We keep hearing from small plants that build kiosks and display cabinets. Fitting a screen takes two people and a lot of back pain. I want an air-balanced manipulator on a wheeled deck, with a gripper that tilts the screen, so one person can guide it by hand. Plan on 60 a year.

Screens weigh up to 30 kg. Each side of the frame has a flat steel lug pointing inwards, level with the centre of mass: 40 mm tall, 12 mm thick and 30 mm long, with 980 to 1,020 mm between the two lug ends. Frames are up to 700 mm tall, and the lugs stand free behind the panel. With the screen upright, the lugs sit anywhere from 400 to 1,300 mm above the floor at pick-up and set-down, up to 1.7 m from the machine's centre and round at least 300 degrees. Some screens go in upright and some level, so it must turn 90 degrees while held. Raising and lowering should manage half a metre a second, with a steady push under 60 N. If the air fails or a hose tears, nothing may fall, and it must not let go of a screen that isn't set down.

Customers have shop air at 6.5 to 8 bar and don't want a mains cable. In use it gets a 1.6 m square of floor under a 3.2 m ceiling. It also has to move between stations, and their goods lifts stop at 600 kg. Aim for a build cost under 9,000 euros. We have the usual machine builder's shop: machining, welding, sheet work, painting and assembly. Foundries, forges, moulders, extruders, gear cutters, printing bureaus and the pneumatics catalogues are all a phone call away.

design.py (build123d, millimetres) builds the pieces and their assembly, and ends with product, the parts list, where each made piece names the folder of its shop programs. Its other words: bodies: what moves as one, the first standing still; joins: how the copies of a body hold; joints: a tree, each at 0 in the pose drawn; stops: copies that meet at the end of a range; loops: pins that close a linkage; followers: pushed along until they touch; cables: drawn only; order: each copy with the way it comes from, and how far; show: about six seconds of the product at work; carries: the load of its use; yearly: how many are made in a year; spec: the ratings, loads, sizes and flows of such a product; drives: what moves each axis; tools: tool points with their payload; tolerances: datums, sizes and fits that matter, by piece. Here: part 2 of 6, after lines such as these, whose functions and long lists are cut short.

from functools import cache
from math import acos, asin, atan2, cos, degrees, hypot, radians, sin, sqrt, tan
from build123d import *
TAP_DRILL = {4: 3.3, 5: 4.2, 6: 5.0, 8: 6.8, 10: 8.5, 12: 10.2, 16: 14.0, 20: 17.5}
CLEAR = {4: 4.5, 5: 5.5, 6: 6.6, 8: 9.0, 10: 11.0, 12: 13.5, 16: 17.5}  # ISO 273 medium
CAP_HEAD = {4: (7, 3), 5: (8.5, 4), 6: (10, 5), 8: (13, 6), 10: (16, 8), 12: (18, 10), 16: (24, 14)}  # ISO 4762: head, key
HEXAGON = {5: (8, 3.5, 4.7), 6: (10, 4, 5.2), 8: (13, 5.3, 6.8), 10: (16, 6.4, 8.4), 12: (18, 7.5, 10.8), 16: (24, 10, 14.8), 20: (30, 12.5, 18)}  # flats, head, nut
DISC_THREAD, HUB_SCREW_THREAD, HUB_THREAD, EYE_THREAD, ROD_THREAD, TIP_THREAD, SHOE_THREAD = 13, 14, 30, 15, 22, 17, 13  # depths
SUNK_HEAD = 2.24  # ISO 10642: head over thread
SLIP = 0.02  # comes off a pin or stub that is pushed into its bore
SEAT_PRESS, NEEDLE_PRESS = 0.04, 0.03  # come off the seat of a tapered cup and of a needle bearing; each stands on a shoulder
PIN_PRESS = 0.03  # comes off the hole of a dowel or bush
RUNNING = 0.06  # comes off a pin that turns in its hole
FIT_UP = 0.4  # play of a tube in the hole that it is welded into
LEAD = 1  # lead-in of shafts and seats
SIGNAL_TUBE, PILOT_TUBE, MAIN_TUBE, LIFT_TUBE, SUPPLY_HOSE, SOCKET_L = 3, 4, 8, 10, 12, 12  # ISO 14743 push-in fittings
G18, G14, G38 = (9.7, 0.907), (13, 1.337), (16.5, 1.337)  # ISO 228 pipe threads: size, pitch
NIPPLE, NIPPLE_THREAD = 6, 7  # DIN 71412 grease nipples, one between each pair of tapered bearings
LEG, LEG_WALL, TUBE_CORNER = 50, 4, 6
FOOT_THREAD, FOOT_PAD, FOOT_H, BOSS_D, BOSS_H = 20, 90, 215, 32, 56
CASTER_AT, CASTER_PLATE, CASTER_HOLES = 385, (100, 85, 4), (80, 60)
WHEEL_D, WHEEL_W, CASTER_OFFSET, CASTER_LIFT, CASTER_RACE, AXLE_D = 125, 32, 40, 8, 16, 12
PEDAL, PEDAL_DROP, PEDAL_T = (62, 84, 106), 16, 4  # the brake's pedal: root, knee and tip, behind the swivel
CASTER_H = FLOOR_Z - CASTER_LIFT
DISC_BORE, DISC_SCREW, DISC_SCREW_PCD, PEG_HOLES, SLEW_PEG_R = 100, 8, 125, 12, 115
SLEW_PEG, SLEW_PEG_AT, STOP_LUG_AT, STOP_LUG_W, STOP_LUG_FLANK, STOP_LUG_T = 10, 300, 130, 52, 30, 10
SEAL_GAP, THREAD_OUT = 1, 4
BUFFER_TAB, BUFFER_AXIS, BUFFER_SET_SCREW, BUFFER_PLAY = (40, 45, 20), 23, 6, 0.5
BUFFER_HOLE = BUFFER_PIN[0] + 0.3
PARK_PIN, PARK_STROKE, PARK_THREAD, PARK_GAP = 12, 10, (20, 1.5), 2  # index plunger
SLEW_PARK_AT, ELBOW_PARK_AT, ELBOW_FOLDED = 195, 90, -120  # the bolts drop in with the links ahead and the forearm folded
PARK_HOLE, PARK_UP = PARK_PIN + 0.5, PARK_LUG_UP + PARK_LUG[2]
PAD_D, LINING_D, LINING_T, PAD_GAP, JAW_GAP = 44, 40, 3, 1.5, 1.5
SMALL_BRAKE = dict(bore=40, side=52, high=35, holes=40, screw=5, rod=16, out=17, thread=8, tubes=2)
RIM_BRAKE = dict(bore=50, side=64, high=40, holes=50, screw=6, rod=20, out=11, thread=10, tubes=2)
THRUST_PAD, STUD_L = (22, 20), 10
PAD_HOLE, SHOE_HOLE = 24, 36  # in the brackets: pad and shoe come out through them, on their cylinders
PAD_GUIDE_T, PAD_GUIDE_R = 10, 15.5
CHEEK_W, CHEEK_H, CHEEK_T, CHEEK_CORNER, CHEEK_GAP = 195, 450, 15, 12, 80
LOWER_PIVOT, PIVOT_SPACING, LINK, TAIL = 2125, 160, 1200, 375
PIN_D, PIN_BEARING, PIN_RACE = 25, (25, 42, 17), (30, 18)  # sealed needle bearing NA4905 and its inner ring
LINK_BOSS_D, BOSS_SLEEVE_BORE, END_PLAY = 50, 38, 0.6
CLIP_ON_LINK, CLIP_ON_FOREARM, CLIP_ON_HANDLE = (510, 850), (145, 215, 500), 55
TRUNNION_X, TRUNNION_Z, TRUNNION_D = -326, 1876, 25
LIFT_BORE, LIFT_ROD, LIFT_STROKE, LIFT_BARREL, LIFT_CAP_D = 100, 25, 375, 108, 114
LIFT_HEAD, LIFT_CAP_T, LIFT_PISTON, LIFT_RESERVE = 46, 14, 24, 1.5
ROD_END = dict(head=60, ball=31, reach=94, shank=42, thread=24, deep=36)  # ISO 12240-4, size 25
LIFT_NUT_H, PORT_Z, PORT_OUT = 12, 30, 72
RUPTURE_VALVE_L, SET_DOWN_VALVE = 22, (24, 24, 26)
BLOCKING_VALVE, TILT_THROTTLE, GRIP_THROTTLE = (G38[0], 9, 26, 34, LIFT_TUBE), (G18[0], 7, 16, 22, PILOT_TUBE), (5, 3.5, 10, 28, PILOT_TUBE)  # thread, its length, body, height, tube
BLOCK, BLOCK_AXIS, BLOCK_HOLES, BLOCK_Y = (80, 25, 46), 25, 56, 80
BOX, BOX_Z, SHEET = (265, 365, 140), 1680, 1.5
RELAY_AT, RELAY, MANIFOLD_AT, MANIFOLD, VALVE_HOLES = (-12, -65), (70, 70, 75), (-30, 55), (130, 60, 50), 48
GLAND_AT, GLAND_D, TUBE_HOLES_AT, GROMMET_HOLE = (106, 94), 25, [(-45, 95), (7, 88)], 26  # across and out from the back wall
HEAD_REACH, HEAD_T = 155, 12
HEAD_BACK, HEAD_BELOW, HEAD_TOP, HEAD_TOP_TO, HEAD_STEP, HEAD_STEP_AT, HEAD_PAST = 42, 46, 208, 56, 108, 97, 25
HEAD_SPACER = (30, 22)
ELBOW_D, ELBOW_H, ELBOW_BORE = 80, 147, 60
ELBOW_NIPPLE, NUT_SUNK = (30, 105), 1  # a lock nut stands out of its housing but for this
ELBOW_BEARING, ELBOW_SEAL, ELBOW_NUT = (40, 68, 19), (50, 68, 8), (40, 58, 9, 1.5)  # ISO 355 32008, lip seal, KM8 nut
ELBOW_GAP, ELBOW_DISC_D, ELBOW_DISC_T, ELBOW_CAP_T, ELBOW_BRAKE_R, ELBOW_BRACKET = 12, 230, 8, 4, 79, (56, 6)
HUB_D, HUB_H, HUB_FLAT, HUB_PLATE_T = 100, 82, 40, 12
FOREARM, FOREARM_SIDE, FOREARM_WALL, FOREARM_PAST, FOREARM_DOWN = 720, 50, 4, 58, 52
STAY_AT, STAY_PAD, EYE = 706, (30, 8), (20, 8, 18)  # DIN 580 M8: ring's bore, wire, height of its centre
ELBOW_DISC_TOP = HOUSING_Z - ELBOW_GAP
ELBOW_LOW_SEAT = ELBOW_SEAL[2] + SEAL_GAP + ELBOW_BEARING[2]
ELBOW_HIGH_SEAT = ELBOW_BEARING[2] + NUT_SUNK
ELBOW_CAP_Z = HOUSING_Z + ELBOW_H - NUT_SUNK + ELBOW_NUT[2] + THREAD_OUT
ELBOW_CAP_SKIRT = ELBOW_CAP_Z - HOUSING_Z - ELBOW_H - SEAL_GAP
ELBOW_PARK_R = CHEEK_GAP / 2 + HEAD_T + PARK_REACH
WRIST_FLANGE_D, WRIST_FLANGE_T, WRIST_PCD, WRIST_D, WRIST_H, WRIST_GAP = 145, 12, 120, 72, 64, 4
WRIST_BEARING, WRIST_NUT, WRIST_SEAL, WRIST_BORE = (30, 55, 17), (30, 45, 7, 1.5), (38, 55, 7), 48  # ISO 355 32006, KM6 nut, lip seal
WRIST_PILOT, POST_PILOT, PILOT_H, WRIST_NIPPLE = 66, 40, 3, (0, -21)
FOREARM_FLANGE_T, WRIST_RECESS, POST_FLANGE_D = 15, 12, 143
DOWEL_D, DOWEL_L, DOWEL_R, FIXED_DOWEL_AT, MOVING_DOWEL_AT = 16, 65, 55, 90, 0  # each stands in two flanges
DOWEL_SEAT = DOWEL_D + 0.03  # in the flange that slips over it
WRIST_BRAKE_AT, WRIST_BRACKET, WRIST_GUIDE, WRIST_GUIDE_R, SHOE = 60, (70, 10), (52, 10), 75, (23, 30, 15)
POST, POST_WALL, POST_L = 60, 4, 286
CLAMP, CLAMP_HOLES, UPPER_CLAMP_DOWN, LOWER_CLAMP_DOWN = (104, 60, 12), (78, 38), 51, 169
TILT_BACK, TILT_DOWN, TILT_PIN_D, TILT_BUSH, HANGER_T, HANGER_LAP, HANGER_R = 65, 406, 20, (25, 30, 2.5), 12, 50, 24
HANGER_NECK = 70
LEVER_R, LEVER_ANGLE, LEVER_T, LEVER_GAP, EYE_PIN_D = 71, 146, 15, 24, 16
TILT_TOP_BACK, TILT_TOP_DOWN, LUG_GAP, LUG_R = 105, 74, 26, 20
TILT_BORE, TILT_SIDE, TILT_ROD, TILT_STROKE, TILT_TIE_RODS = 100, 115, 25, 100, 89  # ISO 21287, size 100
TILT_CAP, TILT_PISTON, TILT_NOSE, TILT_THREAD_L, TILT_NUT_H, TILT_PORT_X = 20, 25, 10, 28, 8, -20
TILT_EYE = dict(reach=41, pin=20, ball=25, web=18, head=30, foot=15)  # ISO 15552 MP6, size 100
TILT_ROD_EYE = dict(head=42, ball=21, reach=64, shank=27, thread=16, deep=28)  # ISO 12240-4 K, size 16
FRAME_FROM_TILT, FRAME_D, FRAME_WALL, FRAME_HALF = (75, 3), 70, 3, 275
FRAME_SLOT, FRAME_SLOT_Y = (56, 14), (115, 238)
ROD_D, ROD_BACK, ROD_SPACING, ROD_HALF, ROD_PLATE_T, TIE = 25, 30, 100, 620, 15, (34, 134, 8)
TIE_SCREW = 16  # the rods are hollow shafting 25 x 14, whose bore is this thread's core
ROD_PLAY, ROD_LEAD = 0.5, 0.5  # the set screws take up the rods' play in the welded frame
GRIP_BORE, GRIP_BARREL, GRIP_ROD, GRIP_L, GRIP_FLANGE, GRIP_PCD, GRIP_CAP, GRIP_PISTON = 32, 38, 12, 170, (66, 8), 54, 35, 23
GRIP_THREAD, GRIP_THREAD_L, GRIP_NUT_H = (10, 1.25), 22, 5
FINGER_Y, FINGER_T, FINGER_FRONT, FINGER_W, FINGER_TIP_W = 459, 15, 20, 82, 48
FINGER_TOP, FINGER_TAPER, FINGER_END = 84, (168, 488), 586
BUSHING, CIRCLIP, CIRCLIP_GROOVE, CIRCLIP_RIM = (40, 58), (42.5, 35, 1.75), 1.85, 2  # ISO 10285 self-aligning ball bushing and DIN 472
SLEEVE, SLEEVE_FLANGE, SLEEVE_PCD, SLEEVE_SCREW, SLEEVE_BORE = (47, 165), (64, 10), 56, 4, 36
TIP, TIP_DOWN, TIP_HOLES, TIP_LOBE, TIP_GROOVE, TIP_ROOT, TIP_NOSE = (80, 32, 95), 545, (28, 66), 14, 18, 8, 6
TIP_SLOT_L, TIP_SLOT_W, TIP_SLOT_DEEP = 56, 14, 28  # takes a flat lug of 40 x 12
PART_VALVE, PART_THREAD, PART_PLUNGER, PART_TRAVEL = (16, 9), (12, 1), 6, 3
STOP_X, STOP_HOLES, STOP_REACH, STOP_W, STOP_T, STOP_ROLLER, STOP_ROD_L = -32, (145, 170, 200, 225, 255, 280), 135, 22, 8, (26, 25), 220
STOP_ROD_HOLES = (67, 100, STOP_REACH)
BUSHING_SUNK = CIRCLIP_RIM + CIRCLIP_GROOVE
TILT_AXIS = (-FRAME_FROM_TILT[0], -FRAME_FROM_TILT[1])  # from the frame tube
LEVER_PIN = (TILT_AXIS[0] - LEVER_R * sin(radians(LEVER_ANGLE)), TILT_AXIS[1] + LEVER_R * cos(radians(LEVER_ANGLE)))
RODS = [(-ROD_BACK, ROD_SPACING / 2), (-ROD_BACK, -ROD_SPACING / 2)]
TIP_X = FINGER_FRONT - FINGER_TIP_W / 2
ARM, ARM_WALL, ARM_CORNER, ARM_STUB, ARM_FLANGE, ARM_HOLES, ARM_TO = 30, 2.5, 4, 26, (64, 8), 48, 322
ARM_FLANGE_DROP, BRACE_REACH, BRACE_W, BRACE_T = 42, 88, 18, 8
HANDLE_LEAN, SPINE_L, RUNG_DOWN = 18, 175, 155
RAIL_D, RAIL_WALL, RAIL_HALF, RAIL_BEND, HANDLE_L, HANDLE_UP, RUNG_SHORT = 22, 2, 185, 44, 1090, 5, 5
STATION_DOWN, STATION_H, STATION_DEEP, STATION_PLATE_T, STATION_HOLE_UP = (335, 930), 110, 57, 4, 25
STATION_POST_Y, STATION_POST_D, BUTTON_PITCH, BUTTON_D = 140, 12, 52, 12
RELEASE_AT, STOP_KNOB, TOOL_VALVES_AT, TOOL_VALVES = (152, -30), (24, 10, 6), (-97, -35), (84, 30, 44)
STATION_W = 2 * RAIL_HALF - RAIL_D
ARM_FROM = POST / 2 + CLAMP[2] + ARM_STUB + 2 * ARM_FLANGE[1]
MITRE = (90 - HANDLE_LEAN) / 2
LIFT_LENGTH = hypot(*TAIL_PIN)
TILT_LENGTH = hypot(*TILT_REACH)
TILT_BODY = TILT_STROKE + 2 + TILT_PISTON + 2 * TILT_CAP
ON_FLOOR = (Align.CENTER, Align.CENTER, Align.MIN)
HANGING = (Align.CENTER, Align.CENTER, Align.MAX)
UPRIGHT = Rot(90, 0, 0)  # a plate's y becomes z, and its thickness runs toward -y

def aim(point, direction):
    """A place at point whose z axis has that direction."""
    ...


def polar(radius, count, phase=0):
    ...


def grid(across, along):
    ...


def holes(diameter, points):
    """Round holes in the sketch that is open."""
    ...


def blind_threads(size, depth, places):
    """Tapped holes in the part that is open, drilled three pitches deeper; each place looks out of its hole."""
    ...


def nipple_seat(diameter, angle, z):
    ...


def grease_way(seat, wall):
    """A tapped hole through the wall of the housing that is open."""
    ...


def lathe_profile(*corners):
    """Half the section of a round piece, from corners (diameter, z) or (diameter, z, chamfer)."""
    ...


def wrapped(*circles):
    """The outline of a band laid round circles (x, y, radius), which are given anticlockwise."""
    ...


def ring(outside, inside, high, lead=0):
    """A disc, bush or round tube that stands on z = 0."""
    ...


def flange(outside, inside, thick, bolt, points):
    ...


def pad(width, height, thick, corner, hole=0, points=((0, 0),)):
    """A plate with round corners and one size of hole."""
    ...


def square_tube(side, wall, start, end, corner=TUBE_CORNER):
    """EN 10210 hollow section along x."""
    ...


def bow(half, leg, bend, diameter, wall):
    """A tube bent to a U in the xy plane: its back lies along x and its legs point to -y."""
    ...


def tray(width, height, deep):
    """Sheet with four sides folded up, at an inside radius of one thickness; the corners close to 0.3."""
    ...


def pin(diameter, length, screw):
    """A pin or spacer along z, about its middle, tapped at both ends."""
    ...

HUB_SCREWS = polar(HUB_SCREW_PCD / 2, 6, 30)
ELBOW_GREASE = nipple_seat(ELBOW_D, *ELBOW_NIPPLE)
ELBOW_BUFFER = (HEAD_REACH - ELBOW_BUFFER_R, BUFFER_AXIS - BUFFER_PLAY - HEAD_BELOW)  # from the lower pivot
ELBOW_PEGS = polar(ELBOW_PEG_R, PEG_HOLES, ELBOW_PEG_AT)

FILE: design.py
SMALL_BRAKE_SCREWS = grid(SMALL_BRAKE["holes"], SMALL_BRAKE["holes"])[::3]


def make_head_cheek():
    front = HEAD_REACH + HEAD_PAST
    with BuildPart() as part:
        with BuildSketch() as outline:
            Polygon((-HEAD_BACK, -HEAD_BELOW), (front, -HEAD_BELOW), (front, HEAD_STEP), (HEAD_STEP_AT, HEAD_STEP), (HEAD_TOP_TO, HEAD_TOP),
                    (-HEAD_BACK, HEAD_TOP), align=None)
            fillet(outline.vertices(), CHEEK_CORNER)
            holes(PIN_D, [(0, 0), (0, PIVOT_SPACING)])
            holes(BUFFER_HOLE, [ELBOW_BUFFER])
        extrude(amount=HEAD_T)
    return part.part


def make_head_spacer():  # sets the cheeks' gap midway between the pivots
    return ring(*HEAD_SPACER, CHEEK_GAP)


def make_stop_bar():  # lies across under the cheeks, where the elbow's pegs meet its ends
    return pad(BUFFER_TAB[0], CHEEK_GAP + 2 * HEAD_T, STOP_LUG_T, 3)


def make_pad_guide():  # under the cheeks; it takes the drag of the elbow's pad off the piston rod
    root = CHEEK_GAP / 2 + HEAD_T - CHEEK_CORNER
    with BuildPart() as part:
        with BuildSketch():
            add(wrapped((HEAD_PAST - CHEEK_CORNER, -root, CHEEK_CORNER), (ELBOW_BRAKE_R, 0, PAD_GUIDE_R), (HEAD_PAST - CHEEK_CORNER, root, CHEEK_CORNER)))
            holes(ELBOW_BEARING[1] + 4, [(0, 0)])
            holes(THRUST_PAD[0], [(ELBOW_BRAKE_R, 0)])
        extrude(amount=PAD_GUIDE_T)
    return part.part


def make_elbow_housing():
    seat, high = ELBOW_BEARING[1] - SEAT_PRESS, ELBOW_H - ELBOW_HIGH_SEAT
    with BuildPart() as part:
        revolve(lathe_profile((ELBOW_D, 0, LEAD), (ELBOW_D, ELBOW_H, LEAD), (seat, ELBOW_H, LEAD), (seat, high), (ELBOW_BORE, high),
                              (ELBOW_BORE, ELBOW_LOW_SEAT), (seat, ELBOW_LOW_SEAT), (seat, 0, LEAD)), Axis.Z)
        grease_way(ELBOW_GREASE, (ELBOW_D - ELBOW_BORE) / 2)
    return part.part


def make_elbow_bracket():
    """The brake's cylinder stands on it, and lifts off with its pad."""
    start, end = ELBOW_D / 2 - 6, ELBOW_BRAKE_R + ELBOW_BRACKET[0] / 2
    with BuildPart() as part:
        with BuildSketch() as outline:
            with Locations(((start + end) / 2, 0)):
                Rectangle(end - start, ELBOW_BRACKET[0])
            fillet(outline.vertices().group_by(Axis.X)[-1], 5)
            holes(ELBOW_D, [(0, 0)])
            holes(PAD_HOLE, [(ELBOW_BRAKE_R, 0)])
            holes(SMALL_BRAKE["screw"], [(ELBOW_BRAKE_R + x, y) for x, y in SMALL_BRAKE_SCREWS])
        extrude(amount=ELBOW_BRACKET[1])
    return part.part


ELBOW_SPINDLE_TOP = ELBOW_CAP_Z - ELBOW_DISC_TOP  # from the disc


def make_elbow_spindle():
    shaft, collar, top = ELBOW_BEARING[0], ELBOW_GAP + ELBOW_SEAL[2] + SEAL_GAP, ELBOW_SPINDLE_TOP
    stub, bottom = shaft - SLIP, 2 - ELBOW_DISC_T - HUB_H
    with BuildPart() as part:
        revolve(lathe_profile((0, bottom), (stub, bottom, LEAD), (stub, 0), (ELBOW_SEAL[0], 0), (ELBOW_SEAL[0], collar, LEAD),
                              (shaft, collar), (shaft, top, LEAD), (0, top)), Axis.Z)
        blind_threads(8, EYE_THREAD, [Pos(0, 0, top)])
        blind_threads(16, HUB_THREAD, [aim((0, 0, bottom), (0, 0, -1))])
    return part.part


def make_elbow_cap():
    """A cup over the lock nut; it seats on the spindle's end at z = 0."""
    outside, inside = ELBOW_D - 2, ELBOW_NUT[1] + 4
    with BuildPart() as part:
        revolve(lathe_profile((CLEAR[8], 0), (inside, 0), (inside, -ELBOW_CAP_SKIRT, LEAD), (outside, -ELBOW_CAP_SKIRT, LEAD), (outside, ELBOW_CAP_T, LEAD),
                              (CLEAR[8], ELBOW_CAP_T)), Axis.Z)
    return part.part


def make_elbow_disc():
    with BuildPart() as part:
        with BuildSketch():
            Circle(ELBOW_DISC_D / 2)
            holes(ELBOW_BEARING[0] + FIT_UP, [(0, 0)])
            holes(8, ELBOW_PEGS)
            holes(PARK_HOLE, polar(ELBOW_PARK_R, 1, ELBOW_PARK_AT - ELBOW_FOLDED))  # beyond the pad's track
        extrude(amount=ELBOW_DISC_T)
        with Locations(*[(x, y, ELBOW_DISC_T) for x, y in HUB_SCREWS]):
            CounterSinkHole(CLEAR[DISC_SCREW] / 2, DISC_SCREW * SUNK_HEAD / 2, counter_sink_angle=90)
    return part.part


def make_forearm_hub():
    with BuildPart() as part:
        revolve(lathe_profile((HUB_D, 0, LEAD), (HUB_D, HUB_H, LEAD), (ELBOW_BEARING[0], HUB_H, LEAD), (ELBOW_BEARING[0], 0, LEAD)), Axis.Z)
        with Locations((HUB_FLAT, 0, 0)):
            Box(HUB_D, HUB_D, HUB_H, align=(Align.MIN, Align.CENTER, Align.MIN), mode=Mode.SUBTRACT)
        blind_threads(DISC_SCREW, HUB_SCREW_THREAD, [Pos(x, y, HUB_H) for x, y in HUB_SCREWS])
    return part.part


def make_hub_plate():
    return ring(HUB_D, CLEAR[16], HUB_PLATE_T)


def make_forearm():
    with BuildPart() as part:
        add(square_tube(FOREARM_SIDE, FOREARM_WALL, HUB_FLAT, FOREARM + FOREARM_PAST))
        with Locations(*[(x, 0, 0) for x in CLIP_ON_FOREARM]):
            Cylinder(4 / 2, FOREARM_SIDE, align=HANGING, mode=Mode.SUBTRACT)
        with Locations((STAY_AT, 0, 0)):
            Cylinder(CLEAR[10] / 2, FOREARM_SIDE, align=ON_FLOOR, mode=Mode.SUBTRACT)
    return part.part


def make_stay_pad():
    return pad(STAY_PAD[0], STAY_PAD[0], STAY_PAD[1], 4, 8)


# ================================================================ wrist and post
WRIST_BOLTS = polar(WRIST_PCD / 2, 4, 45)
WRIST_GREASE = nipple_seat(WRIST_D, *WRIST_NIPPLE)
SHOE_R = WRIST_FLANGE_D / 2 + PAD_GAP + SHOE[0]  # the shoe's back
WRIST_BRAKE_R = SHOE_R + RIM_BRAKE["out"]  # the cylinder's face
WRIST_BRAKE_DOWN = WRIST_H + WRIST_GAP + WRIST_FLANGE_T / 2
RIM_BRAKE_SCREWS = grid(RIM_BRAKE["holes"], RIM_BRAKE["holes"])
FIXED_DOWEL, MOVING_DOWEL = polar(DOWEL_R, 1, FIXED_DOWEL_AT)[0], polar(DOWEL_R, 1, MOVING_DOWEL_AT)[0]
WRIST_HIGH_SEAT = WRIST_BEARING[2] + NUT_SUNK
WRIST_LOW_SEAT = WRIST_SEAL[2] + SEAL_GAP + WRIST_BEARING[2]
WRIST_TOP = WRIST_GAP + WRIST_H + WRIST_RECESS - SEAL_GAP  # the spindle's end, from its flange


def make_forearm_flange():
    """Its blind recess takes the housing's pilot, and shuts the bearings in from above."""
    with BuildPart() as part:
        with BuildSketch():
            Circle(WRIST_FLANGE_D / 2)
            Rectangle(WRIST_BRAKE_R + 6, WRIST_BRACKET[0] + 12, align=(Align.MIN, Align.CENTER), rotation=WRIST_BRAKE_AT)
            holes(CLEAR[8], WRIST_BOLTS)
            holes(DOWEL_SEAT, [FIXED_DOWEL])
        extrude(amount=FOREARM_FLANGE_T)
        Cylinder((WRIST_PILOT + FIT_UP) / 2, WRIST_RECESS, align=ON_FLOOR, mode=Mode.SUBTRACT)
    return part.part


def hanging_plate(wide, below):
    """Hangs from the forearm's flange; the origin lies on the wrist brake's axis."""
    with BuildSketch(mode=Mode.PRIVATE) as outline:
        with Locations((0, WRIST_BRAKE_DOWN)):
            Rectangle(wide, WRIST_BRAKE_DOWN + below, align=(Align.CENTER, Align.MAX))
        fillet(outline.vertices().group_by(Axis.Y)[0], 5)
    return outline.sketch


def make_wrist_bracket():
    with BuildPart() as part:
        with BuildSketch():
            add(hanging_plate(WRIST_BRACKET[0], WRIST_BRACKET[0] / 2))
            holes(SHOE_HOLE, [(0, 0)])
            holes(RIM_BRAKE["screw"], RIM_BRAKE_SCREWS)
        extrude(amount=WRIST_BRACKET[1])
    return part.part


def make_shoe_guide():  # takes the shoe's drag
    with BuildPart() as part:
        with BuildSketch():
            add(hanging_plate(WRIST_GUIDE[0], SHOE[2] / 2 + WRIST_GUIDE[1]))
            Rectangle(SHOE[1] + FIT_UP, SHOE[2] + FIT_UP, mode=Mode.SUBTRACT)
        extrude(amount=WRIST_GUIDE[1])
    return part.part


def make_brake_shoe():
    """About the centre of its hollow face, which fits the rim of the wrist spindle's flange."""
    back = WRIST_FLANGE_D / 2 + SHOE[0]
    with BuildPart() as part:
        with BuildSketch():
            Rectangle(back, SHOE[1], align=(Align.MIN, Align.CENTER))
            holes(WRIST_FLANGE_D, [(0, 0)])
        extrude(amount=SHOE[2])
        blind_threads(RIM_BRAKE["thread"], SHOE_THREAD, [aim((back, 0, SHOE[2] / 2), (1, 0, 0))])
    return part.part


def make_wrist_housing():
    seat, low, high = WRIST_BEARING[1] - SEAT_PRESS, WRIST_LOW_SEAT - WRIST_H, PILOT_H - WRIST_HIGH_SEAT
    with BuildPart() as part:
        revolve(lathe_profile((WRIST_D, -WRIST_H, LEAD), (WRIST_D, -WRIST_FLANGE_T), (WRIST_FLANGE_D, -WRIST_FLANGE_T, LEAD), (WRIST_FLANGE_D, 0, LEAD),
                              (WRIST_PILOT, 0), (WRIST_PILOT, PILOT_H, LEAD), (seat, PILOT_H, LEAD), (seat, high), (WRIST_BORE, high),
                              (WRIST_BORE, low), (seat, low), (seat, -WRIST_H, LEAD)), Axis.Z)
        for size, points in ((CLEAR[8], WRIST_BOLTS), (DOWEL_D - PIN_PRESS, [FIXED_DOWEL])):
            with Locations(*points):
                Hole(size / 2)
        grease_way(WRIST_GREASE, (WRIST_D - WRIST_BORE) / 2)
    return part.part


def make_wrist_spindle():
    shaft, collar, under = WRIST_BEARING[0], WRIST_GAP + WRIST_SEAL[2] + SEAL_GAP, -WRIST_FLANGE_T
    with BuildPart() as part:
        revolve(lathe_profile((0, under - PILOT_H), (POST_PILOT, under - PILOT_H, LEAD), (POST_PILOT, under), (WRIST_FLANGE_D, under, LEAD),
                              (WRIST_FLANGE_D, 0, LEAD), (WRIST_SEAL[0], 0), (WRIST_SEAL[0], collar, 0.5), (shaft, collar), (shaft, WRIST_TOP, LEAD),
                              (0, WRIST_TOP)), Axis.Z)
        for size, points in ((CLEAR[8], WRIST_BOLTS), (DOWEL_D - PIN_PRESS, [MOVING_DOWEL])):
            with Locations(*points):
                Hole(size / 2)
    return part.part


def make_post_flange():
    with BuildPart() as part:
        add(flange(POST_FLANGE_D, POST_PILOT + FIT_UP, WRIST_FLANGE_T, 8, WRIST_BOLTS))
        with Locations(MOVING_DOWEL):
            Hole(DOWEL_SEAT / 2)
    return part.part


def make_post():
    return square_tube(POST, POST_WALL, 0, POST_L)


def make_hanger():
    """About the tilt axis; its front edge steps back round the upper guide rod."""
    back, front, post_end = TILT_BACK - POST / 2 + TUBE_CORNER, TILT_BACK + POST / 2 - TUBE_CORNER, TILT_DOWN - POST_L
    with BuildPart() as part:
        with BuildSketch():
            Circle(HANGER_R)
            Polygon((-HANGER_R, 0), (HANGER_R, 0), (HANGER_R, HANGER_NECK), (front, post_end - 10), (front, post_end + HANGER_LAP),
                    (back, post_end + HANGER_LAP), (back, post_end + 10), (-HANGER_R, HANGER_NECK), align=None)
            holes(TILT_PIN_D, [(0, 0)])
        extrude(amount=HANGER_T)
    return part.part


def make_front_clamp():
    return pad(*CLAMP, 5, CLEAR[8], grid(*CLAMP_HOLES))


def make_rear_clamp():
    return pad(*CLAMP, 5, 8, grid(*CLAMP_HOLES))


def make_cylinder_lug():
    root = (TILT_TOP_BACK - POST / 2 - CLAMP[2], TILT_TOP_DOWN - UPPER_CLAMP_DOWN)
    with BuildPart() as part:
        with BuildSketch():
            add(wrapped((0, 0, LUG_R), (*root, LUG_R + 2)))
            with Locations(root):
                Rectangle(CLAMP[1], CLAMP[1], align=(Align.MIN, Align.CENTER), mode=Mode.SUBTRACT)
            holes(TILT_EYE["pin"], [(0, 0)])
        extrude(amount=LEVER_T)
    return part.part


def make_tilt_pin():
    return pin(TILT_PIN_D - RUNNING, POST + 2 * HANGER_T, 10)


def make_eye_pin():
    return pin(EYE_PIN_D - RUNNING, LEVER_GAP + 2 * LEVER_T, 8)


def make_cylinder_pin():
    return pin(TILT_EYE["pin"] - RUNNING, LUG_GAP + 2 * LEVER_T, 10)


# ================================================================ gripper
GRIP_SCREWS = polar(GRIP_PCD / 2, 4, 0)
SLEEVE_SCREWS = polar(SLEEVE_PCD / 2, 6, 30)
BUSHING_SCREWS = [(x + u, y + v) for x, y in RODS for u, v in SLEEVE_SCREWS]
TIP_SCREWS = [(TIP_X + u, v - TIP_DOWN) for u, v in grid(*TIP_HOLES)]
ROD_PLATE_R = ROD_D / 2 + 12
ROD_SEATS = [(x - ROD_PLAY / 2, y) for x, y in RODS]


def make_frame_tube():
    """Along y, with a window at each port of the two cylinders inside."""
    with BuildPart() as part:
        with BuildSketch(Plane.XZ):
            Circle(FRAME_D / 2)
            Circle(FRAME_D / 2 - FRAME_WALL, mode=Mode.SUBTRACT)
        extrude(amount=FRAME_HALF, both=True)
        with BuildSketch(Plane.YZ):
            with Locations(*[(side * y, 0) for y in FRAME_SLOT_Y for side in (-1, 1)]):
                SlotOverall(*FRAME_SLOT)
        extrude(amount=FRAME_D, mode=Mode.SUBTRACT)
    return part.part


def make_tilt_lever():
    with BuildPart() as part:
        with BuildSketch():
            add(wrapped((0, 0, FRAME_D / 2 + 12), (*RODS[0], ROD_PLATE_R), (*TILT_AXIS, HANGER_R), (*LEVER_PIN, EYE_PIN_D + 2), (*RODS[1], ROD_PLATE_R)))
            holes(FRAME_D + FIT_UP, [(0, 0)])
            holes(ROD_D + ROD_PLAY, RODS)
            holes(TILT_BUSH[0] - PIN_PRESS, [TILT_AXIS])
            holes(EYE_PIN_D, [LEVER_PIN])
        extrude(amount=LEVER_T)
    return part.part


def make_rod_plate():
    with BuildPart() as part:
        with BuildSketch():
            add(wrapped((0, 0, FRAME_D / 2 + 7), (*RODS[0], ROD_PLATE_R), (*RODS[1], ROD_PLATE_R)))
            holes(GRIP_BARREL + 1, [(0, 0)])
            holes(ROD_D + ROD_PLAY, ROD_SEATS)
            holes(5, GRIP_SCREWS)
        extrude(amount=ROD_PLATE_T)
        with Locations(*[aim((x, y, ROD_PLATE_T / 2), (-1, 0, 0)) for x, y in RODS]):
            Cylinder(8 / 2, ROD_PLATE_R + 1, align=ON_FLOOR, mode=Mode.SUBTRACT)
    return part.part


def make_guide_rod():
    with BuildPart() as part:
        Cylinder(ROD_D / 2, 2 * ROD_HALF)
        chamfer(part.edges().filter_by(GeomType.CIRCLE), ROD_LEAD)
        Hole(TAP_DRILL[TIE_SCREW] / 2)
        blind_threads(TIE_SCREW, ROD_THREAD, [aim((0, 0, end * ROD_HALF), (0, 0, end)) for end in (-1, 1)])
    return part.part


def make_rod_tie():
    return pad(*TIE, 12, CLEAR[TIE_SCREW], [(0, y) for _, y in RODS])


def make_finger():
    back, tip_back = FINGER_FRONT - FINGER_W, FINGER_FRONT - FINGER_TIP_W
    with BuildPart() as part:
        with BuildSketch() as outline:
            Polygon((FINGER_FRONT, FINGER_TOP), (back, FINGER_TOP), (back, -FINGER_TAPER[0]), (tip_back, -FINGER_TAPER[1]), (tip_back, -FINGER_END),
                    (FINGER_FRONT, -FINGER_END), align=None)
            fillet(outline.vertices().group_by(Axis.Y)[0] + outline.vertices().group_by(Axis.Y)[-1], 5)
            holes(SLEEVE[0] + FIT_UP, RODS)
            holes(SLEEVE_SCREW, BUSHING_SCREWS)
            holes(PART_THREAD[0], [(TIP_X, -TIP_DOWN)])
            holes(GRIP_THREAD[0], [(0, 0)])
            holes(CLEAR[6], [*TIP_SCREWS, (-ROD_BACK, 0), *[(STOP_X, -down) for down in STOP_HOLES]])
        extrude(amount=FINGER_T)
    return part.part


def sleeve_body():
    """Stands on its flange, with a bushing's seat in each end."""
    (barrel, length), (collar, thick), seat, deep = SLEEVE, SLEEVE_FLANGE, BUSHING[0], BUSHING_SUNK + BUSHING[1]
    with BuildPart() as part:
        revolve(lathe_profile((collar, 0, 0.5), (collar, thick), (barrel, thick), (barrel, length, LEAD), (seat, length, 0.5), (seat, length - deep),
                              (SLEEVE_BORE, length - deep), (SLEEVE_BORE, deep), (seat, deep), (seat, 0, 0.5)), Axis.Z)
    return part.part


def make_bushing_sleeve():
    """Goes through the finger, and is screwed to its outer face once both rods run free."""
    with BuildPart() as part:
        add(sleeve_body())
        with Locations((0, 0, CIRCLIP_RIM), (0, 0, SLEEVE[1] - BUSHING_SUNK)):
            Cylinder(CIRCLIP[0] / 2, CIRCLIP_GROOVE, align=ON_FLOOR, mode=Mode.SUBTRACT)
        with Locations(*SLEEVE_SCREWS):
            Cylinder(CLEAR[SLEEVE_SCREW] / 2, SLEEVE_FLANGE[1], align=ON_FLOOR, mode=Mode.SUBTRACT)
    return part.part


def tip_outline():
    """Two lobes with a V between them."""
    half, thick = TIP[0] / 2, TIP[1]
    with BuildSketch(mode=Mode.PRIVATE) as outline:
        Polygon((-half, 0), (half, 0), (half, thick), (TIP_GROOVE, thick), (0, thick - TIP_GROOVE), (-TIP_GROOVE, thick), (-half, thick), align=None)
        root = outline.vertices().sort_by_distance((0, thick - TIP_GROOVE))[0]
        fillet(outline.vertices().group_by(Axis.Y)[-1], TIP_LOBE)
        fillet(outline.vertices().sort_by_distance(root)[0], TIP_ROOT + 3)
        fillet(outline.vertices().group_by(Axis.Y)[0], TIP_ROOT)
    return outline.sketch


def make_tip_block():
    """Stands on its upper end. The V leads a flat lug of the screen's frame into the pocket, which holds it on all four sides and against turning."""
    _, thick, high = TIP
    with BuildPart() as part:
        extrude(tip_outline(), amount=high)
        fillet(part.edges().group_by(Axis.Z)[-1], TIP_NOSE)
        with BuildSketch(Plane.XZ.offset(-thick)):
            with Locations((0, high / 2)):
                SlotOverall(TIP_SLOT_L, TIP_SLOT_W, rotation=90)
        extrude(amount=TIP_SLOT_DEEP, mode=Mode.SUBTRACT)
        with Locations(aim((0, 0, high / 2), (0, -1, 0))):
            Hole((PART_PLUNGER + 1) / 2)
        blind_threads(6, TIP_THREAD, [aim((x, 0, high / 2 + z), (0, -1, 0)) for x, z in grid(*TIP_HOLES)])
    return part.part


def make_stop_arm():
    drop = STOP_HOLES[2] - STOP_HOLES[0]
    with BuildPart() as part:
        with BuildSketch():
            with Locations((STOP_REACH / 2, 0)):
                SlotCenterToCenter(STOP_REACH, STOP_W)
            with Locations((0, -drop / 2)):
                SlotCenterToCenter(drop, STOP_W, rotation=90)
            holes(6, [(0, 0), (0, -drop), *[(x, 0) for x in STOP_ROD_HOLES]])
        extrude(amount=STOP_T)
    return part.part


def make_stop_roller():
    with BuildPart() as part:
        revolve(lathe_profile((6, 0), (STOP_ROLLER[0], 0, 2), (STOP_ROLLER[0], STOP_ROLLER[1], 2), (6, STOP_ROLLER[1])), Axis.Z)
    return part.part


# ================================================================ guide handle
BUTTONS = [((k - 1.5) * BUTTON_PITCH, 0) for k in range(4)]  # grip, tilt, brakes, stop
ARM_SCREWS = grid(ARM_HOLES, ARM_HOLES) + [(side * ARM_HOLES / 2, -ARM_HOLES / 2 - ARM_FLANGE_DROP) for side in (-1, 1)]
STATION_POSTS = [(-STATION_POST_Y, 0), (STATION_POST_Y, 0)]
RELEASES = [(side * RELEASE_AT[0], RELEASE_AT[1]) for side in (-1, 1)]  # in the back, under the fingers of the two hands
TOOL_VALVE_SCREWS = [(TOOL_VALVES_AT[0] + side * VALVE_HOLES / 2, TOOL_VALVES_AT[1]) for side in (-1, 1)]


def make_arm_stub():
    return square_tube(ARM, ARM_WALL, 0, ARM_STUB, ARM_CORNER)


def handle_flange(hole):
    """About the arm's axis; it reaches down to the brace."""
    side, thick = ARM_FLANGE
    with BuildPart() as part:
        with BuildSketch():
            with Locations((0, -ARM_FLANGE_DROP / 2)):
                RectangleRounded(side, side + ARM_FLANGE_DROP, 5)
            holes(hole, ARM_SCREWS)
        extrude(amount=thick)
    return part.part


def make_stub_flange():
    return handle_flange(6)


def make_arm_flange():
    return handle_flange(CLEAR[6])


def make_arm_brace():
    """A strut across the corner between the flange and the arm's underside, which is the origin."""
    down = ARM_FLANGE[0] / 2 + ARM_FLANGE_DROP - ARM / 2 - BRACE_T
    inner = 1 - BRACE_W * hypot(BRACE_REACH, down) / (BRACE_REACH * down)
    with BuildPart() as part:
        with BuildSketch():
            Polygon((0, -down), (BRACE_REACH, 0), (inner * BRACE_REACH, 0), (0, -inner * down), align=None)
        extrude(amount=BRACE_T)
    return part.part


def mitred_tube(length):
    """Ends at the origin in a mitre, with its long side on top."""
    with BuildPart() as part:
        add(square_tube(ARM, ARM_WALL, -length, ARM, ARM_CORNER))
        split(bisect_by=Plane(origin=(0, 0, 0), z_dir=(cos(radians(MITRE)), 0, -sin(radians(MITRE)))), keep=Keep.BOTTOM)
    return part.part


def make_handle_arm():
    with BuildPart() as part:
        add(mitred_tube(ARM_TO - ARM_FROM))
        with Locations(Pos(-CLIP_ON_HANDLE, 0, 0) * UPRIGHT):
            Cylinder(4 / 2, ARM, align=ON_FLOOR, mode=Mode.SUBTRACT)
    return part.part


def make_handle_spine():
    return mitred_tube(SPINE_L)


def make_handle_bow():
    return bow(RAIL_HALF, HANDLE_L / 2, RAIL_BEND, RAIL_D, RAIL_WALL)

def make_handle_rung():
    with BuildPart() as part:
        with BuildSketch(Plane.YZ):
            Circle(RAIL_D / 2)
            Circle(RAIL_D / 2 - RAIL_WALL, mode=Mode.SUBTRACT)
        extrude(amount=RAIL_HALF - RUNG_SHORT, both=True)
        with Locations((-RAIL_HALF, 0), (RAIL_HALF, 0)):
            Hole(RAIL_D / 2)
    return part.part


def station_tray(walls, screws):
    with BuildPart() as part:
        add(tray(STATION_W, STATION_H, STATION_DEEP))
        for size, points in ((CLEAR[5], screws), (BUTTON_D + 0.3, RELEASES)):
            with Locations(*points):
                Hole(size / 2)
        with Locations(*[aim((0, wall * STATION_H / 2, STATION_HOLE_UP), (0, wall, 0)) for wall in walls]):
            Hole(GROMMET_HOLE / 2, 2 * SHEET)
    return part.part


def make_upper_station():
    return station_tray((1, -1), STATION_POSTS + TOOL_VALVE_SCREWS)


def make_lower_station():
    return station_tray((1,), STATION_POSTS)


def make_station_plate():
    with BuildPart() as part:
        with BuildSketch():
            RectangleRounded(STATION_W, STATION_H, 4)
            holes(CLEAR[5], STATION_POSTS)
            holes(BUTTON_D, BUTTONS)  # M12 x 1
        extrude(amount=STATION_PLATE_T)
    return part.part


def make_station_post():
    return pin(STATION_POST_D, STATION_DEEP - SHEET, 5)


# ================================================================ bought: fasteners
def shank(size, length):
    """A screw's shank, in the part that is open."""
    revolve(lathe_profile((0, -length), (size, -length, 0.6), (size, 0), (0, 0)), Axis.Z)


def socket(key, top, deep):
    with BuildSketch(Plane.XY.offset(top), mode=Mode.PRIVATE) as hexagon:
        RegularPolygon(key / 2, 6, major_radius=False)
    extrude(hexagon.sketch, amount=-deep, mode=Mode.SUBTRACT)


def hexagon(flats, high, bore=0):
    """A nut or a bolt's head, on z = 0, with its corners turned off."""
    edge = 0.06 * flats
    with BuildPart() as part:
        with BuildSketch():
            RegularPolygon(flats / 2, 6, major_radius=False)
        extrude(amount=high)
        revolve(lathe_profile((bore, 0), (flats - 0.1, 0), (1.2 * flats, edge), (1.2 * flats, high - edge), (flats - 0.1, high), (bore, high)),
                Axis.Z, mode=Mode.INTERSECT)
    return part.part


@cache
def cap_screw(size, length):
    head, key = CAP_HEAD[size]
    with BuildPart() as part:
        revolve(lathe_profile((0, 0), (head, 0), (head, size, size / 10), (0, size)), Axis.Z)
        shank(size, length)
        socket(key, size, 0.55 * size)
    return part.part


@cache
def hex_bolt(size, length):
    with BuildPart() as part:
        add(hexagon(*HEXAGON[size][:2]))
        shank(size, length)
    return part.part


@cache
def button_screw(size, length):
    head, high, key = {4: (7.6, 2.2, 2.5), 5: (9.5, 2.75, 3), 6: (10.5, 3.3, 4)}[size]
    with BuildPart() as part:
        revolve(lathe_profile((0, 0), (head, 0), (head, 0.15 * high), (0.9 * head, 0.4 * high), (0.42 * head, high), (0, high)), Axis.Z)
        shank(size, length)
        socket(key, high, 0.6 * high)
    return part.part


@cache
def sunk_screw(size, length):
    head = SUNK_HEAD * size
    with BuildPart() as part:
        revolve(lathe_profile((0, -length), (size, -length, 0.6), (size, (size - head) / 2), (head, 0), (0, 0)), Axis.Z)
        socket(5, 0, 3)
    return part.part


@cache
def set_screw(size, length):
    with BuildPart() as part:
        shank(size, length)
        socket(size / 2, 0, 0.5 * size)
    return part.part


@cache
def nut(size):
    return hexagon(HEXAGON[size][0], HEXAGON[size][2], size)


def make_stop_rod():
    with BuildPart() as part:
        shank(6, STOP_ROD_L)
    return part.part


def make_eye_bolt():
    bore, wire, centre = EYE
    with BuildPart() as part:
        Cone(bore / 2, bore / 2 - 2, 6, align=ON_FLOOR)
        with Locations(Pos(0, 0, centre) * UPRIGHT):
            Torus((bore + wire) / 2, wire / 2 - 0.1)
        shank(8, 13)
    return part.part


def lock_nut(bore, outside, high, pitch):
    with BuildPart() as part:
        revolve(lathe_profile((bore, 0), (outside, 0, 2), (outside, high, 0.5), (bore, high)), Axis.Z)
        with PolarLocations(outside / 2, 4):
            Box(5, 6, high, align=ON_FLOOR, mode=Mode.SUBTRACT)
    return part.part


def make_grease_nipple():
    with BuildPart() as part:
        add(hexagon(7, 3))
        revolve(lathe_profile((0, 3), (5, 3), (5, 5.5), (6.5, 7), (6.5, 8), (3.5, 10.5), (0, 10.5)), Axis.Z)
        shank(NIPPLE, 5.5)
    return part.part


PARK_NOSE = PARK_GAP - PARK_UP  # from the top of the lug


def make_parking_body():
    with BuildPart() as part:
        add(hexagon(22, 8))
        Cylinder(8, 18, align=ON_FLOOR)
        shank(PARK_THREAD[0], -PARK_NOSE)
        Hole(PARK_PIN / 2 + 0.05)
    return part.part


def make_parking_bolt():
    """Pulled out and turned into its rest position."""
    knob = 18 + PARK_STROKE
    with BuildPart() as part:
        revolve(lathe_profile((0, PARK_NOSE), (PARK_PIN, PARK_NOSE, LEAD), (PARK_PIN, knob), (20, knob), (20, knob + 8), (30, knob + 12), (30, knob + 20, 3),
                              (0, knob + 20)), Axis.Z)
    return part.part


# ================================================================ bought: bearings and seals
def raceway(bore, outside, wide, z):
    """The diameter on which a tapered bearing's rollers run, at z from the cup's back."""
    return outside - (outside - bore) * (0.35 - 0.25 * z / wide)


def bearing_cup(bore, outside, wide):
    high = 0.76 * wide
    with BuildPart() as part:
        revolve(lathe_profile((raceway(bore, outside, wide, 0), 0), (outside, 0, 1), (outside, high), (raceway(bore, outside, wide, high), high)), Axis.Z)
    return part.part


def bearing_cone(bore, outside, wide):
    high, rib = 0.85 * wide, bore + 0.4 * (outside - bore)
    with BuildPart() as part:
        revolve(lathe_profile((bore, 1), (raceway(bore, outside, wide, 1) - 0.06, 1), (raceway(bore, outside, wide, high) - 0.06, high), (rib, high),
                              (rib, wide), (bore, wide, 1)), Axis.Z)
    return part.part


def make_pivot_outer_ring():
    """With its needles and seals."""
    _, outside, wide = PIN_BEARING
    return ring(outside, PIN_RACE[0] + RUNNING, wide, 0.5)


def make_pivot_inner_ring():
    return ring(PIN_RACE[0], PIN_D, PIN_RACE[1])


def lip_seal(bore, outside, wide):
    with BuildPart() as part:
        revolve(lathe_profile((bore + 3, wide), (outside, wide), (outside, 0, 0.5), (outside - 4, 0), (outside - 4, wide - 2), (bore + 6, wide - 2),
                              (bore + 4, 1.5), (bore, 2.5)), Axis.Z)
    return part.part


def make_tilt_bush():
    outside, collar, thick = TILT_BUSH
    with BuildPart() as part:
        revolve(lathe_profile((TILT_PIN_D, -LEVER_T), (outside, -LEVER_T, 0.5), (outside, 0), (collar, 0), (collar, thick), (TILT_PIN_D, thick)), Axis.Z)
    return part.part


def make_linear_bushing():
    return ring(BUSHING[0], ROD_D + 0.04, BUSHING[1], 0.5)


def make_circlip():
    with BuildPart() as part:
        add(ring(*CIRCLIP))
        Box(CIRCLIP[0], 8, CIRCLIP[2], align=(Align.MIN, Align.CENTER, Align.MIN), mode=Mode.SUBTRACT)
    return part.part


# ================================================================ bought: running gear
def make_foot_pad():
    with BuildPart() as part:
        revolve(lathe_profile((0, 0), (FOOT_PAD, 0), (FOOT_PAD, 5), (34, 20), (0, 20)), Axis.Z)
    return part.part


def make_foot_stem():
    with BuildPart() as part:
        with Locations((0, 0, 20)):
            add(hexagon(30, 16))
            Cylinder(FOOT_THREAD / 2, FOOT_H - 20, align=ON_FLOOR)
    return part.part


def make_caster_plate():
    with BuildPart() as part:
        with Locations((0, 0, -CASTER_PLATE[2])):
            add(pad(*CASTER_PLATE, 8, CLEAR[8], grid(*CASTER_HOLES)))
        Cylinder(34, CASTER_RACE - 4, align=HANGING)
        Cylinder(10, CASTER_RACE + 6, align=HANGING)
    return part.part


CASTER_AXLE = (CASTER_OFFSET, WHEEL_D / 2 - CASTER_H)  # from the middle of the plate


def make_caster_fork():
    top, inside, (root, knee, tip) = 3.9 - CASTER_RACE, WHEEL_W / 2 + 3, PEDAL
    tread = [(root, top - 12), (knee, top - 12), (tip, top - 12 - PEDAL_DROP)]
    with BuildPart() as part:
        with BuildSketch(Plane.XZ):
            Polygon((-30, top - 8), (CASTER_AXLE[0] - 10, CASTER_AXLE[1] - 8), (CASTER_AXLE[0] + 13, CASTER_AXLE[1] - 8), (root, top - 34), tread[1], (30, top - 12), (30, top - 8),
                    align=None)
        extrude(amount=inside + 4, both=True)
        with Locations((0, 0, top - 8)):
            Box(200, 2 * inside, CASTER_H, align=HANGING, mode=Mode.SUBTRACT)
        with Locations((0, 0, top)):
            Cylinder(38, 12, align=HANGING)
            Cylinder(10.05, 10, align=HANGING, mode=Mode.SUBTRACT)
        with Locations(Pos(CASTER_AXLE[0], 0, CASTER_AXLE[1]) * UPRIGHT):
            Cylinder(AXLE_D / 2, 2 * inside + 18)
        with BuildSketch(Plane.XZ):
            Polygon(*[(x, z - PEDAL_T) for x, z in tread], *tread[::-1], align=None)
        extrude(amount=inside + 4, both=True)
    return part.part


def make_caster_wheel():
    half, hub, bore = WHEEL_W / 2, WHEEL_W / 2 + 2.8, AXLE_D + 0.1
    side = [(bore, hub), (34, hub), (38, 8), (88, 8), (94, half)]
    with BuildPart() as part:
        revolve(lathe_profile(*[(d, -z) for d, z in side], (WHEEL_D, -half, 4), (WHEEL_D, half, 4), *side[::-1]), Axis.Z)
    return part.part


# ================================================================ bought: cylinders
def sockets(tube, places):
    """Built-in push-in fittings on the part that is open; each place looks out of its face."""
    with Locations(*places):
        Cylinder(tube / 2 + 2, SOCKET_L, align=ON_FLOOR)
        Cylinder(tube / 2 + 0.05, SOCKET_L, align=ON_FLOOR, mode=Mode.SUBTRACT)


def air_way(place, deep, onward):
    """A drilling from a port in a cylinder's cap, and on along the cylinder into its bore."""
    with Locations(place):
        Cylinder(1.5, deep + 1.5, align=HANGING, mode=Mode.SUBTRACT)
    with Locations(aim((place * Pos(0, 0, -deep)).position, (0, 0, onward))):
        Cylinder(1.4, abs(onward), align=ON_FLOOR, mode=Mode.SUBTRACT)


def elbow_fitting(thread, thread_l, body, high, tube):
    """A banjo flow control on z = 0, with its socket toward +x."""
    with BuildPart() as part:
        Cylinder(body / 2, high, align=ON_FLOOR)
        Cylinder(body / 3, high + body / 2, align=ON_FLOOR)  # needle
        shank(thread, thread_l)
        with Locations(aim((0, 0, high - body / 2), (1, 0, 0))):
            Cylinder(tube / 2 + 1.5, body / 2 + SOCKET_L, align=ON_FLOOR)
            Cylinder(tube / 2 + 0.05, body / 2 + SOCKET_L, align=ON_FLOOR, mode=Mode.SUBTRACT)
        with Locations((0, 0, high - body / 2)):
            Cylinder(0.3 * tube + 0.3, high + thread_l, align=HANGING, mode=Mode.SUBTRACT)
    return part.part


def brake_ports(side, high, tubes, **_):
    """The ports behind and before the piston; with one tube, that goes in on top, and the other port is a vent."""
    return [Pos(0, 0, high) if tubes == 1 else aim((0, -side / 2, high - 5.5), (0, -1, 0)), aim((0, -side / 2, 5.5), (0, -1, 0))]


def short_cylinder(bore, side, high, holes, screw, rod, out, thread, tubes):
    """A short-stroke cylinder on z = 0; its rod points down."""
    with BuildPart() as part:
        with BuildSketch() as outline:
            Rectangle(side, side)
            chamfer(outline.vertices(), side / 14)
            with Locations(*grid(holes, holes)):
                Circle(CLEAR[screw] / 2, mode=Mode.SUBTRACT)
        extrude(amount=high)
        revolve(lathe_profile((0, 0), (rod + 0.1, 0), (rod + 0.1, 8), (bore, 8), (bore, high - 8), (0, high - 8)), Axis.Z, mode=Mode.SUBTRACT)
        sockets(PILOT_TUBE, brake_ports(side, high, tubes)[:tubes])
        for port, onward in zip(brake_ports(side, high, tubes), (-4, 4)):
            air_way(port, (side - bore) / 2 + 4, onward)
    return part.part


def short_piston(bore, side, high, holes, screw, rod, out, thread, tubes):
    with BuildPart() as part:
        revolve(lathe_profile((0, -out), (rod, -out), (rod, 13), (bore - 0.1, 13), (bore - 0.1, high - 8), (0, high - 8)), Axis.Z)
        with Locations((0, 0, -out)):
            Cylinder(thread / 2, STUD_L + 5, align=ON_FLOOR, mode=Mode.SUBTRACT)
    return part.part


def make_thrust_pad():
    """Its M8 stud points down."""
    diameter, high = THRUST_PAD[0] - RUNNING, THRUST_PAD[1]
    with BuildPart() as part:
        revolve(lathe_profile((0, 0), (diameter, 0), (diameter, high, 1.5), (0, high)), Axis.Z)
        shank(8, STUD_L)
    return part.part


LIFT_ROOM_TOP = LIFT_HEAD - LIFT_CAP_T
LIFT_ROOM_END = LIFT_ROOM_TOP - LIFT_STROKE - LIFT_PISTON - 2 * LIFT_RESERVE
LIFT_SHOULDER = LIFT_LENGTH - ROD_END["reach"] - LIFT_NUT_H
LIFT_PORTS = [aim((side * PORT_OUT, 0, PORT_Z), (side, 0, 0)) for side in (-1, 1)]  # air and sensing, both on the rod side


def make_lift_cylinder():
    end = LIFT_ROOM_END - LIFT_CAP_T
    with BuildPart() as part:
        revolve(lathe_profile((0, end), (LIFT_CAP_D, end, 3), (LIFT_CAP_D, LIFT_ROOM_END + 8), (LIFT_BARREL, LIFT_ROOM_END + 8), (LIFT_BARREL, -20),
                              (LIFT_CAP_D, -20), (LIFT_CAP_D, LIFT_HEAD, 3), (0, LIFT_HEAD)), Axis.Z)
        with Locations(UPRIGHT):
            Cylinder((TRUNNION_D - RUNNING) / 2, 2 * BLOCK_Y + BLOCK[1])
            Cylinder(18, 2 * BLOCK_Y - BLOCK[1] - END_PLAY)
        for port, size, passage in zip(LIFT_PORTS, (G38[0], G18[0]), (10, 4)):
            with Locations(port):
                Cylinder(size / 2 + 4, PORT_OUT - LIFT_BORE / 2, align=HANGING)
                Cylinder(size / 2, 11, align=HANGING, mode=Mode.SUBTRACT)
                Cylinder(passage / 2, PORT_OUT - LIFT_BORE / 2 + 4, align=HANGING, mode=Mode.SUBTRACT)
        revolve(lathe_profile((0, end), (12, end), (12, LIFT_ROOM_END), (LIFT_BORE, LIFT_ROOM_END), (LIFT_BORE, LIFT_ROOM_TOP), (LIFT_ROD + 0.1, LIFT_ROOM_TOP),
                              (LIFT_ROD + 0.1, LIFT_HEAD), (0, LIFT_HEAD)), Axis.Z, mode=Mode.SUBTRACT)
    return part.part


def make_lift_rod():
    top, end = LIFT_ROOM_TOP - LIFT_RESERVE, LIFT_SHOULDER + LIFT_NUT_H + ROD_END["deep"] - 4
    with BuildPart() as part:
        revolve(lathe_profile((0, top - LIFT_PISTON), (LIFT_BORE - 0.1, top - LIFT_PISTON), (LIFT_BORE - 0.1, top), (LIFT_ROD, top), (LIFT_ROD, LIFT_SHOULDER - 5),
                              (ROD_END["thread"], LIFT_SHOULDER - 5), (ROD_END["thread"], end, 1), (0, end)), Axis.Z)
    return part.part


def rod_eye(bore, head, ball, reach, shank, thread, deep):
    """About its eye, whose axis is y; the shank points down."""
    with BuildPart() as part:
        revolve(lathe_profile((0, -reach), (shank, -reach), (shank, shank / 3 - reach), (0.85 * shank, shank / 3 + 2 - reach), (0.85 * shank, -head / 2 - 8), (0.6 * ball, 4 - head / 2),
                              (0, 4 - head / 2)), Axis.Z)
        with Locations(UPRIGHT):
            Cylinder(head / 2, 0.72 * ball)
            Cylinder(bore / 2 + 3, ball)
            Cylinder(bore / 2, ball, mode=Mode.SUBTRACT)
        with Locations((0, 0, -reach)):
            Cylinder(thread / 2, deep, align=ON_FLOOR, mode=Mode.SUBTRACT)
    return part.part


def make_trunnion_block():
    with BuildPart() as part:
        with BuildSketch(Plane.XZ) as outline:
            Rectangle(BLOCK[0], BLOCK[2], align=(Align.CENTER, Align.MIN))
            chamfer(outline.vertices().group_by(Axis.Y)[-1], 3)
            holes(TRUNNION_D, [(0, BLOCK_AXIS)])
        extrude(amount=BLOCK[1] / 2, both=True)
        with Locations((-BLOCK_HOLES / 2, 0), (BLOCK_HOLES / 2, 0)):
            Hole(CLEAR[10] / 2)
        with Locations((0, 0, BLOCK[2])):
            add(make_grease_nipple())
    return part.part


def pilot_port(sizes):
    return Pos(0, 0, sizes[3] + sizes[2] / 2)


def piloted_fitting(sizes):
    """A banjo valve that holds the air in its cylinder until its pilot, on top, has pressure."""
    with BuildPart() as part:
        add(elbow_fitting(*sizes))
        sockets(PILOT_TUBE, [pilot_port(sizes)])
    return part.part


def make_rupture_valve():
    with BuildPart() as part:
        add(hexagon(22, RUPTURE_VALVE_L))
        shank(G38[0], 9)
        Hole(4.5)
        with Locations((0, 0, RUPTURE_VALVE_L)):
            Hole(G38[0] / 2, 11)
    return part.part


SET_DOWN_PORTS = [*[aim((-SET_DOWN_VALVE[0] / 2, 0, z), (-1, 0, 0)) for z in (7, 19)], Pos(0, 0, SET_DOWN_VALVE[2])]  # feed and two outlets


def make_set_down_valve():
    """Screwed into the cylinder, whose pressure holds it shut."""
    with BuildPart() as part:
        add(pad(*SET_DOWN_VALVE, 3))
        shank(G18[0], 7)
        with Locations(aim((SET_DOWN_VALVE[0] / 2, 0, SET_DOWN_VALVE[2] / 2), (1, 0, 0))):
            Cylinder(7, 18, align=ON_FLOOR)  # setting screw
        sockets(PILOT_TUBE, SET_DOWN_PORTS)
    return part.part


def make_blocking_valve():
    with BuildPart() as part:
        add(piloted_fitting(BLOCKING_VALVE))
        with Locations(aim((0, 0, BLOCKING_VALVE[3] / 2), (-1, 0, 0))):
            Cylinder(4, BLOCKING_VALVE[2] / 2 + 6, align=ON_FLOOR)  # bleed button
    return part.part


TILT_BACK_END = -TILT_EYE["reach"]
TILT_FRONT_END = TILT_BACK_END - TILT_BODY
TILT_PORTS = [Plane(origin=(TILT_PORT_X, -TILT_SIDE / 2, z), x_dir=(0, 0, -1), z_dir=(0, -1, 0)).location
              for z in (TILT_BACK_END - TILT_CAP / 2, TILT_FRONT_END + TILT_CAP / 2)]


def make_tilt_cylinder():
    """Hangs from its eye at the origin."""
    with BuildPart() as part:
        for z, thick in ((TILT_BACK_END - TILT_CAP, TILT_CAP + TILT_EYE["foot"]), (TILT_FRONT_END, TILT_CAP)):
            with Locations((0, 0, z)):
                add(pad(TILT_SIDE, TILT_SIDE, thick, 9))
        with Locations((0, 0, TILT_FRONT_END)):
            Cylinder(TILT_BORE / 2 + 4, TILT_BODY, align=ON_FLOOR)
            with GridLocations(TILT_TIE_RODS, TILT_TIE_RODS, 2, 2):
                Cylinder(10, TILT_BODY, align=ON_FLOOR)
            for turn in (45, -45):
                Box(TILT_TIE_RODS * sqrt(2), 14, TILT_BODY, rotation=(0, 0, turn), align=ON_FLOOR)  # the profile's ribs
        with BuildSketch(Plane.XZ):
            Circle(TILT_EYE["head"])
            Rectangle(2 * TILT_EYE["head"], TILT_EYE["reach"], align=(Align.CENTER, Align.MAX))
        extrude(amount=TILT_EYE["web"] / 2, both=True)
        with Locations(UPRIGHT):
            Cylinder(TILT_EYE["pin"] / 2 + 3, TILT_EYE["ball"])
            Cylinder(TILT_EYE["pin"] / 2, TILT_EYE["ball"], mode=Mode.SUBTRACT)
        revolve(lathe_profile((0, TILT_FRONT_END), (TILT_ROD + 0.1, TILT_FRONT_END), (TILT_ROD + 0.1, TILT_FRONT_END + TILT_CAP), (TILT_BORE, TILT_FRONT_END + TILT_CAP),
                              (TILT_BORE, TILT_BACK_END - TILT_CAP), (0, TILT_BACK_END - TILT_CAP)), Axis.Z, mode=Mode.SUBTRACT)
        for port, onward in zip(TILT_PORTS, (-TILT_CAP / 2 - 1, TILT_CAP / 2 + 1)):
            with Locations(port):
                Cylinder(G18[0] / 2, 9, align=HANGING, mode=Mode.SUBTRACT)
            air_way(port, 22, onward)
    return part.part


TILT_SHOULDER = TILT_FRONT_END - TILT_NOSE - TILT_STROKE  # fully out, with the fingers down
TILT_NUT_Z = TILT_ROD_EYE["reach"] + TILT_NUT_H - TILT_LENGTH
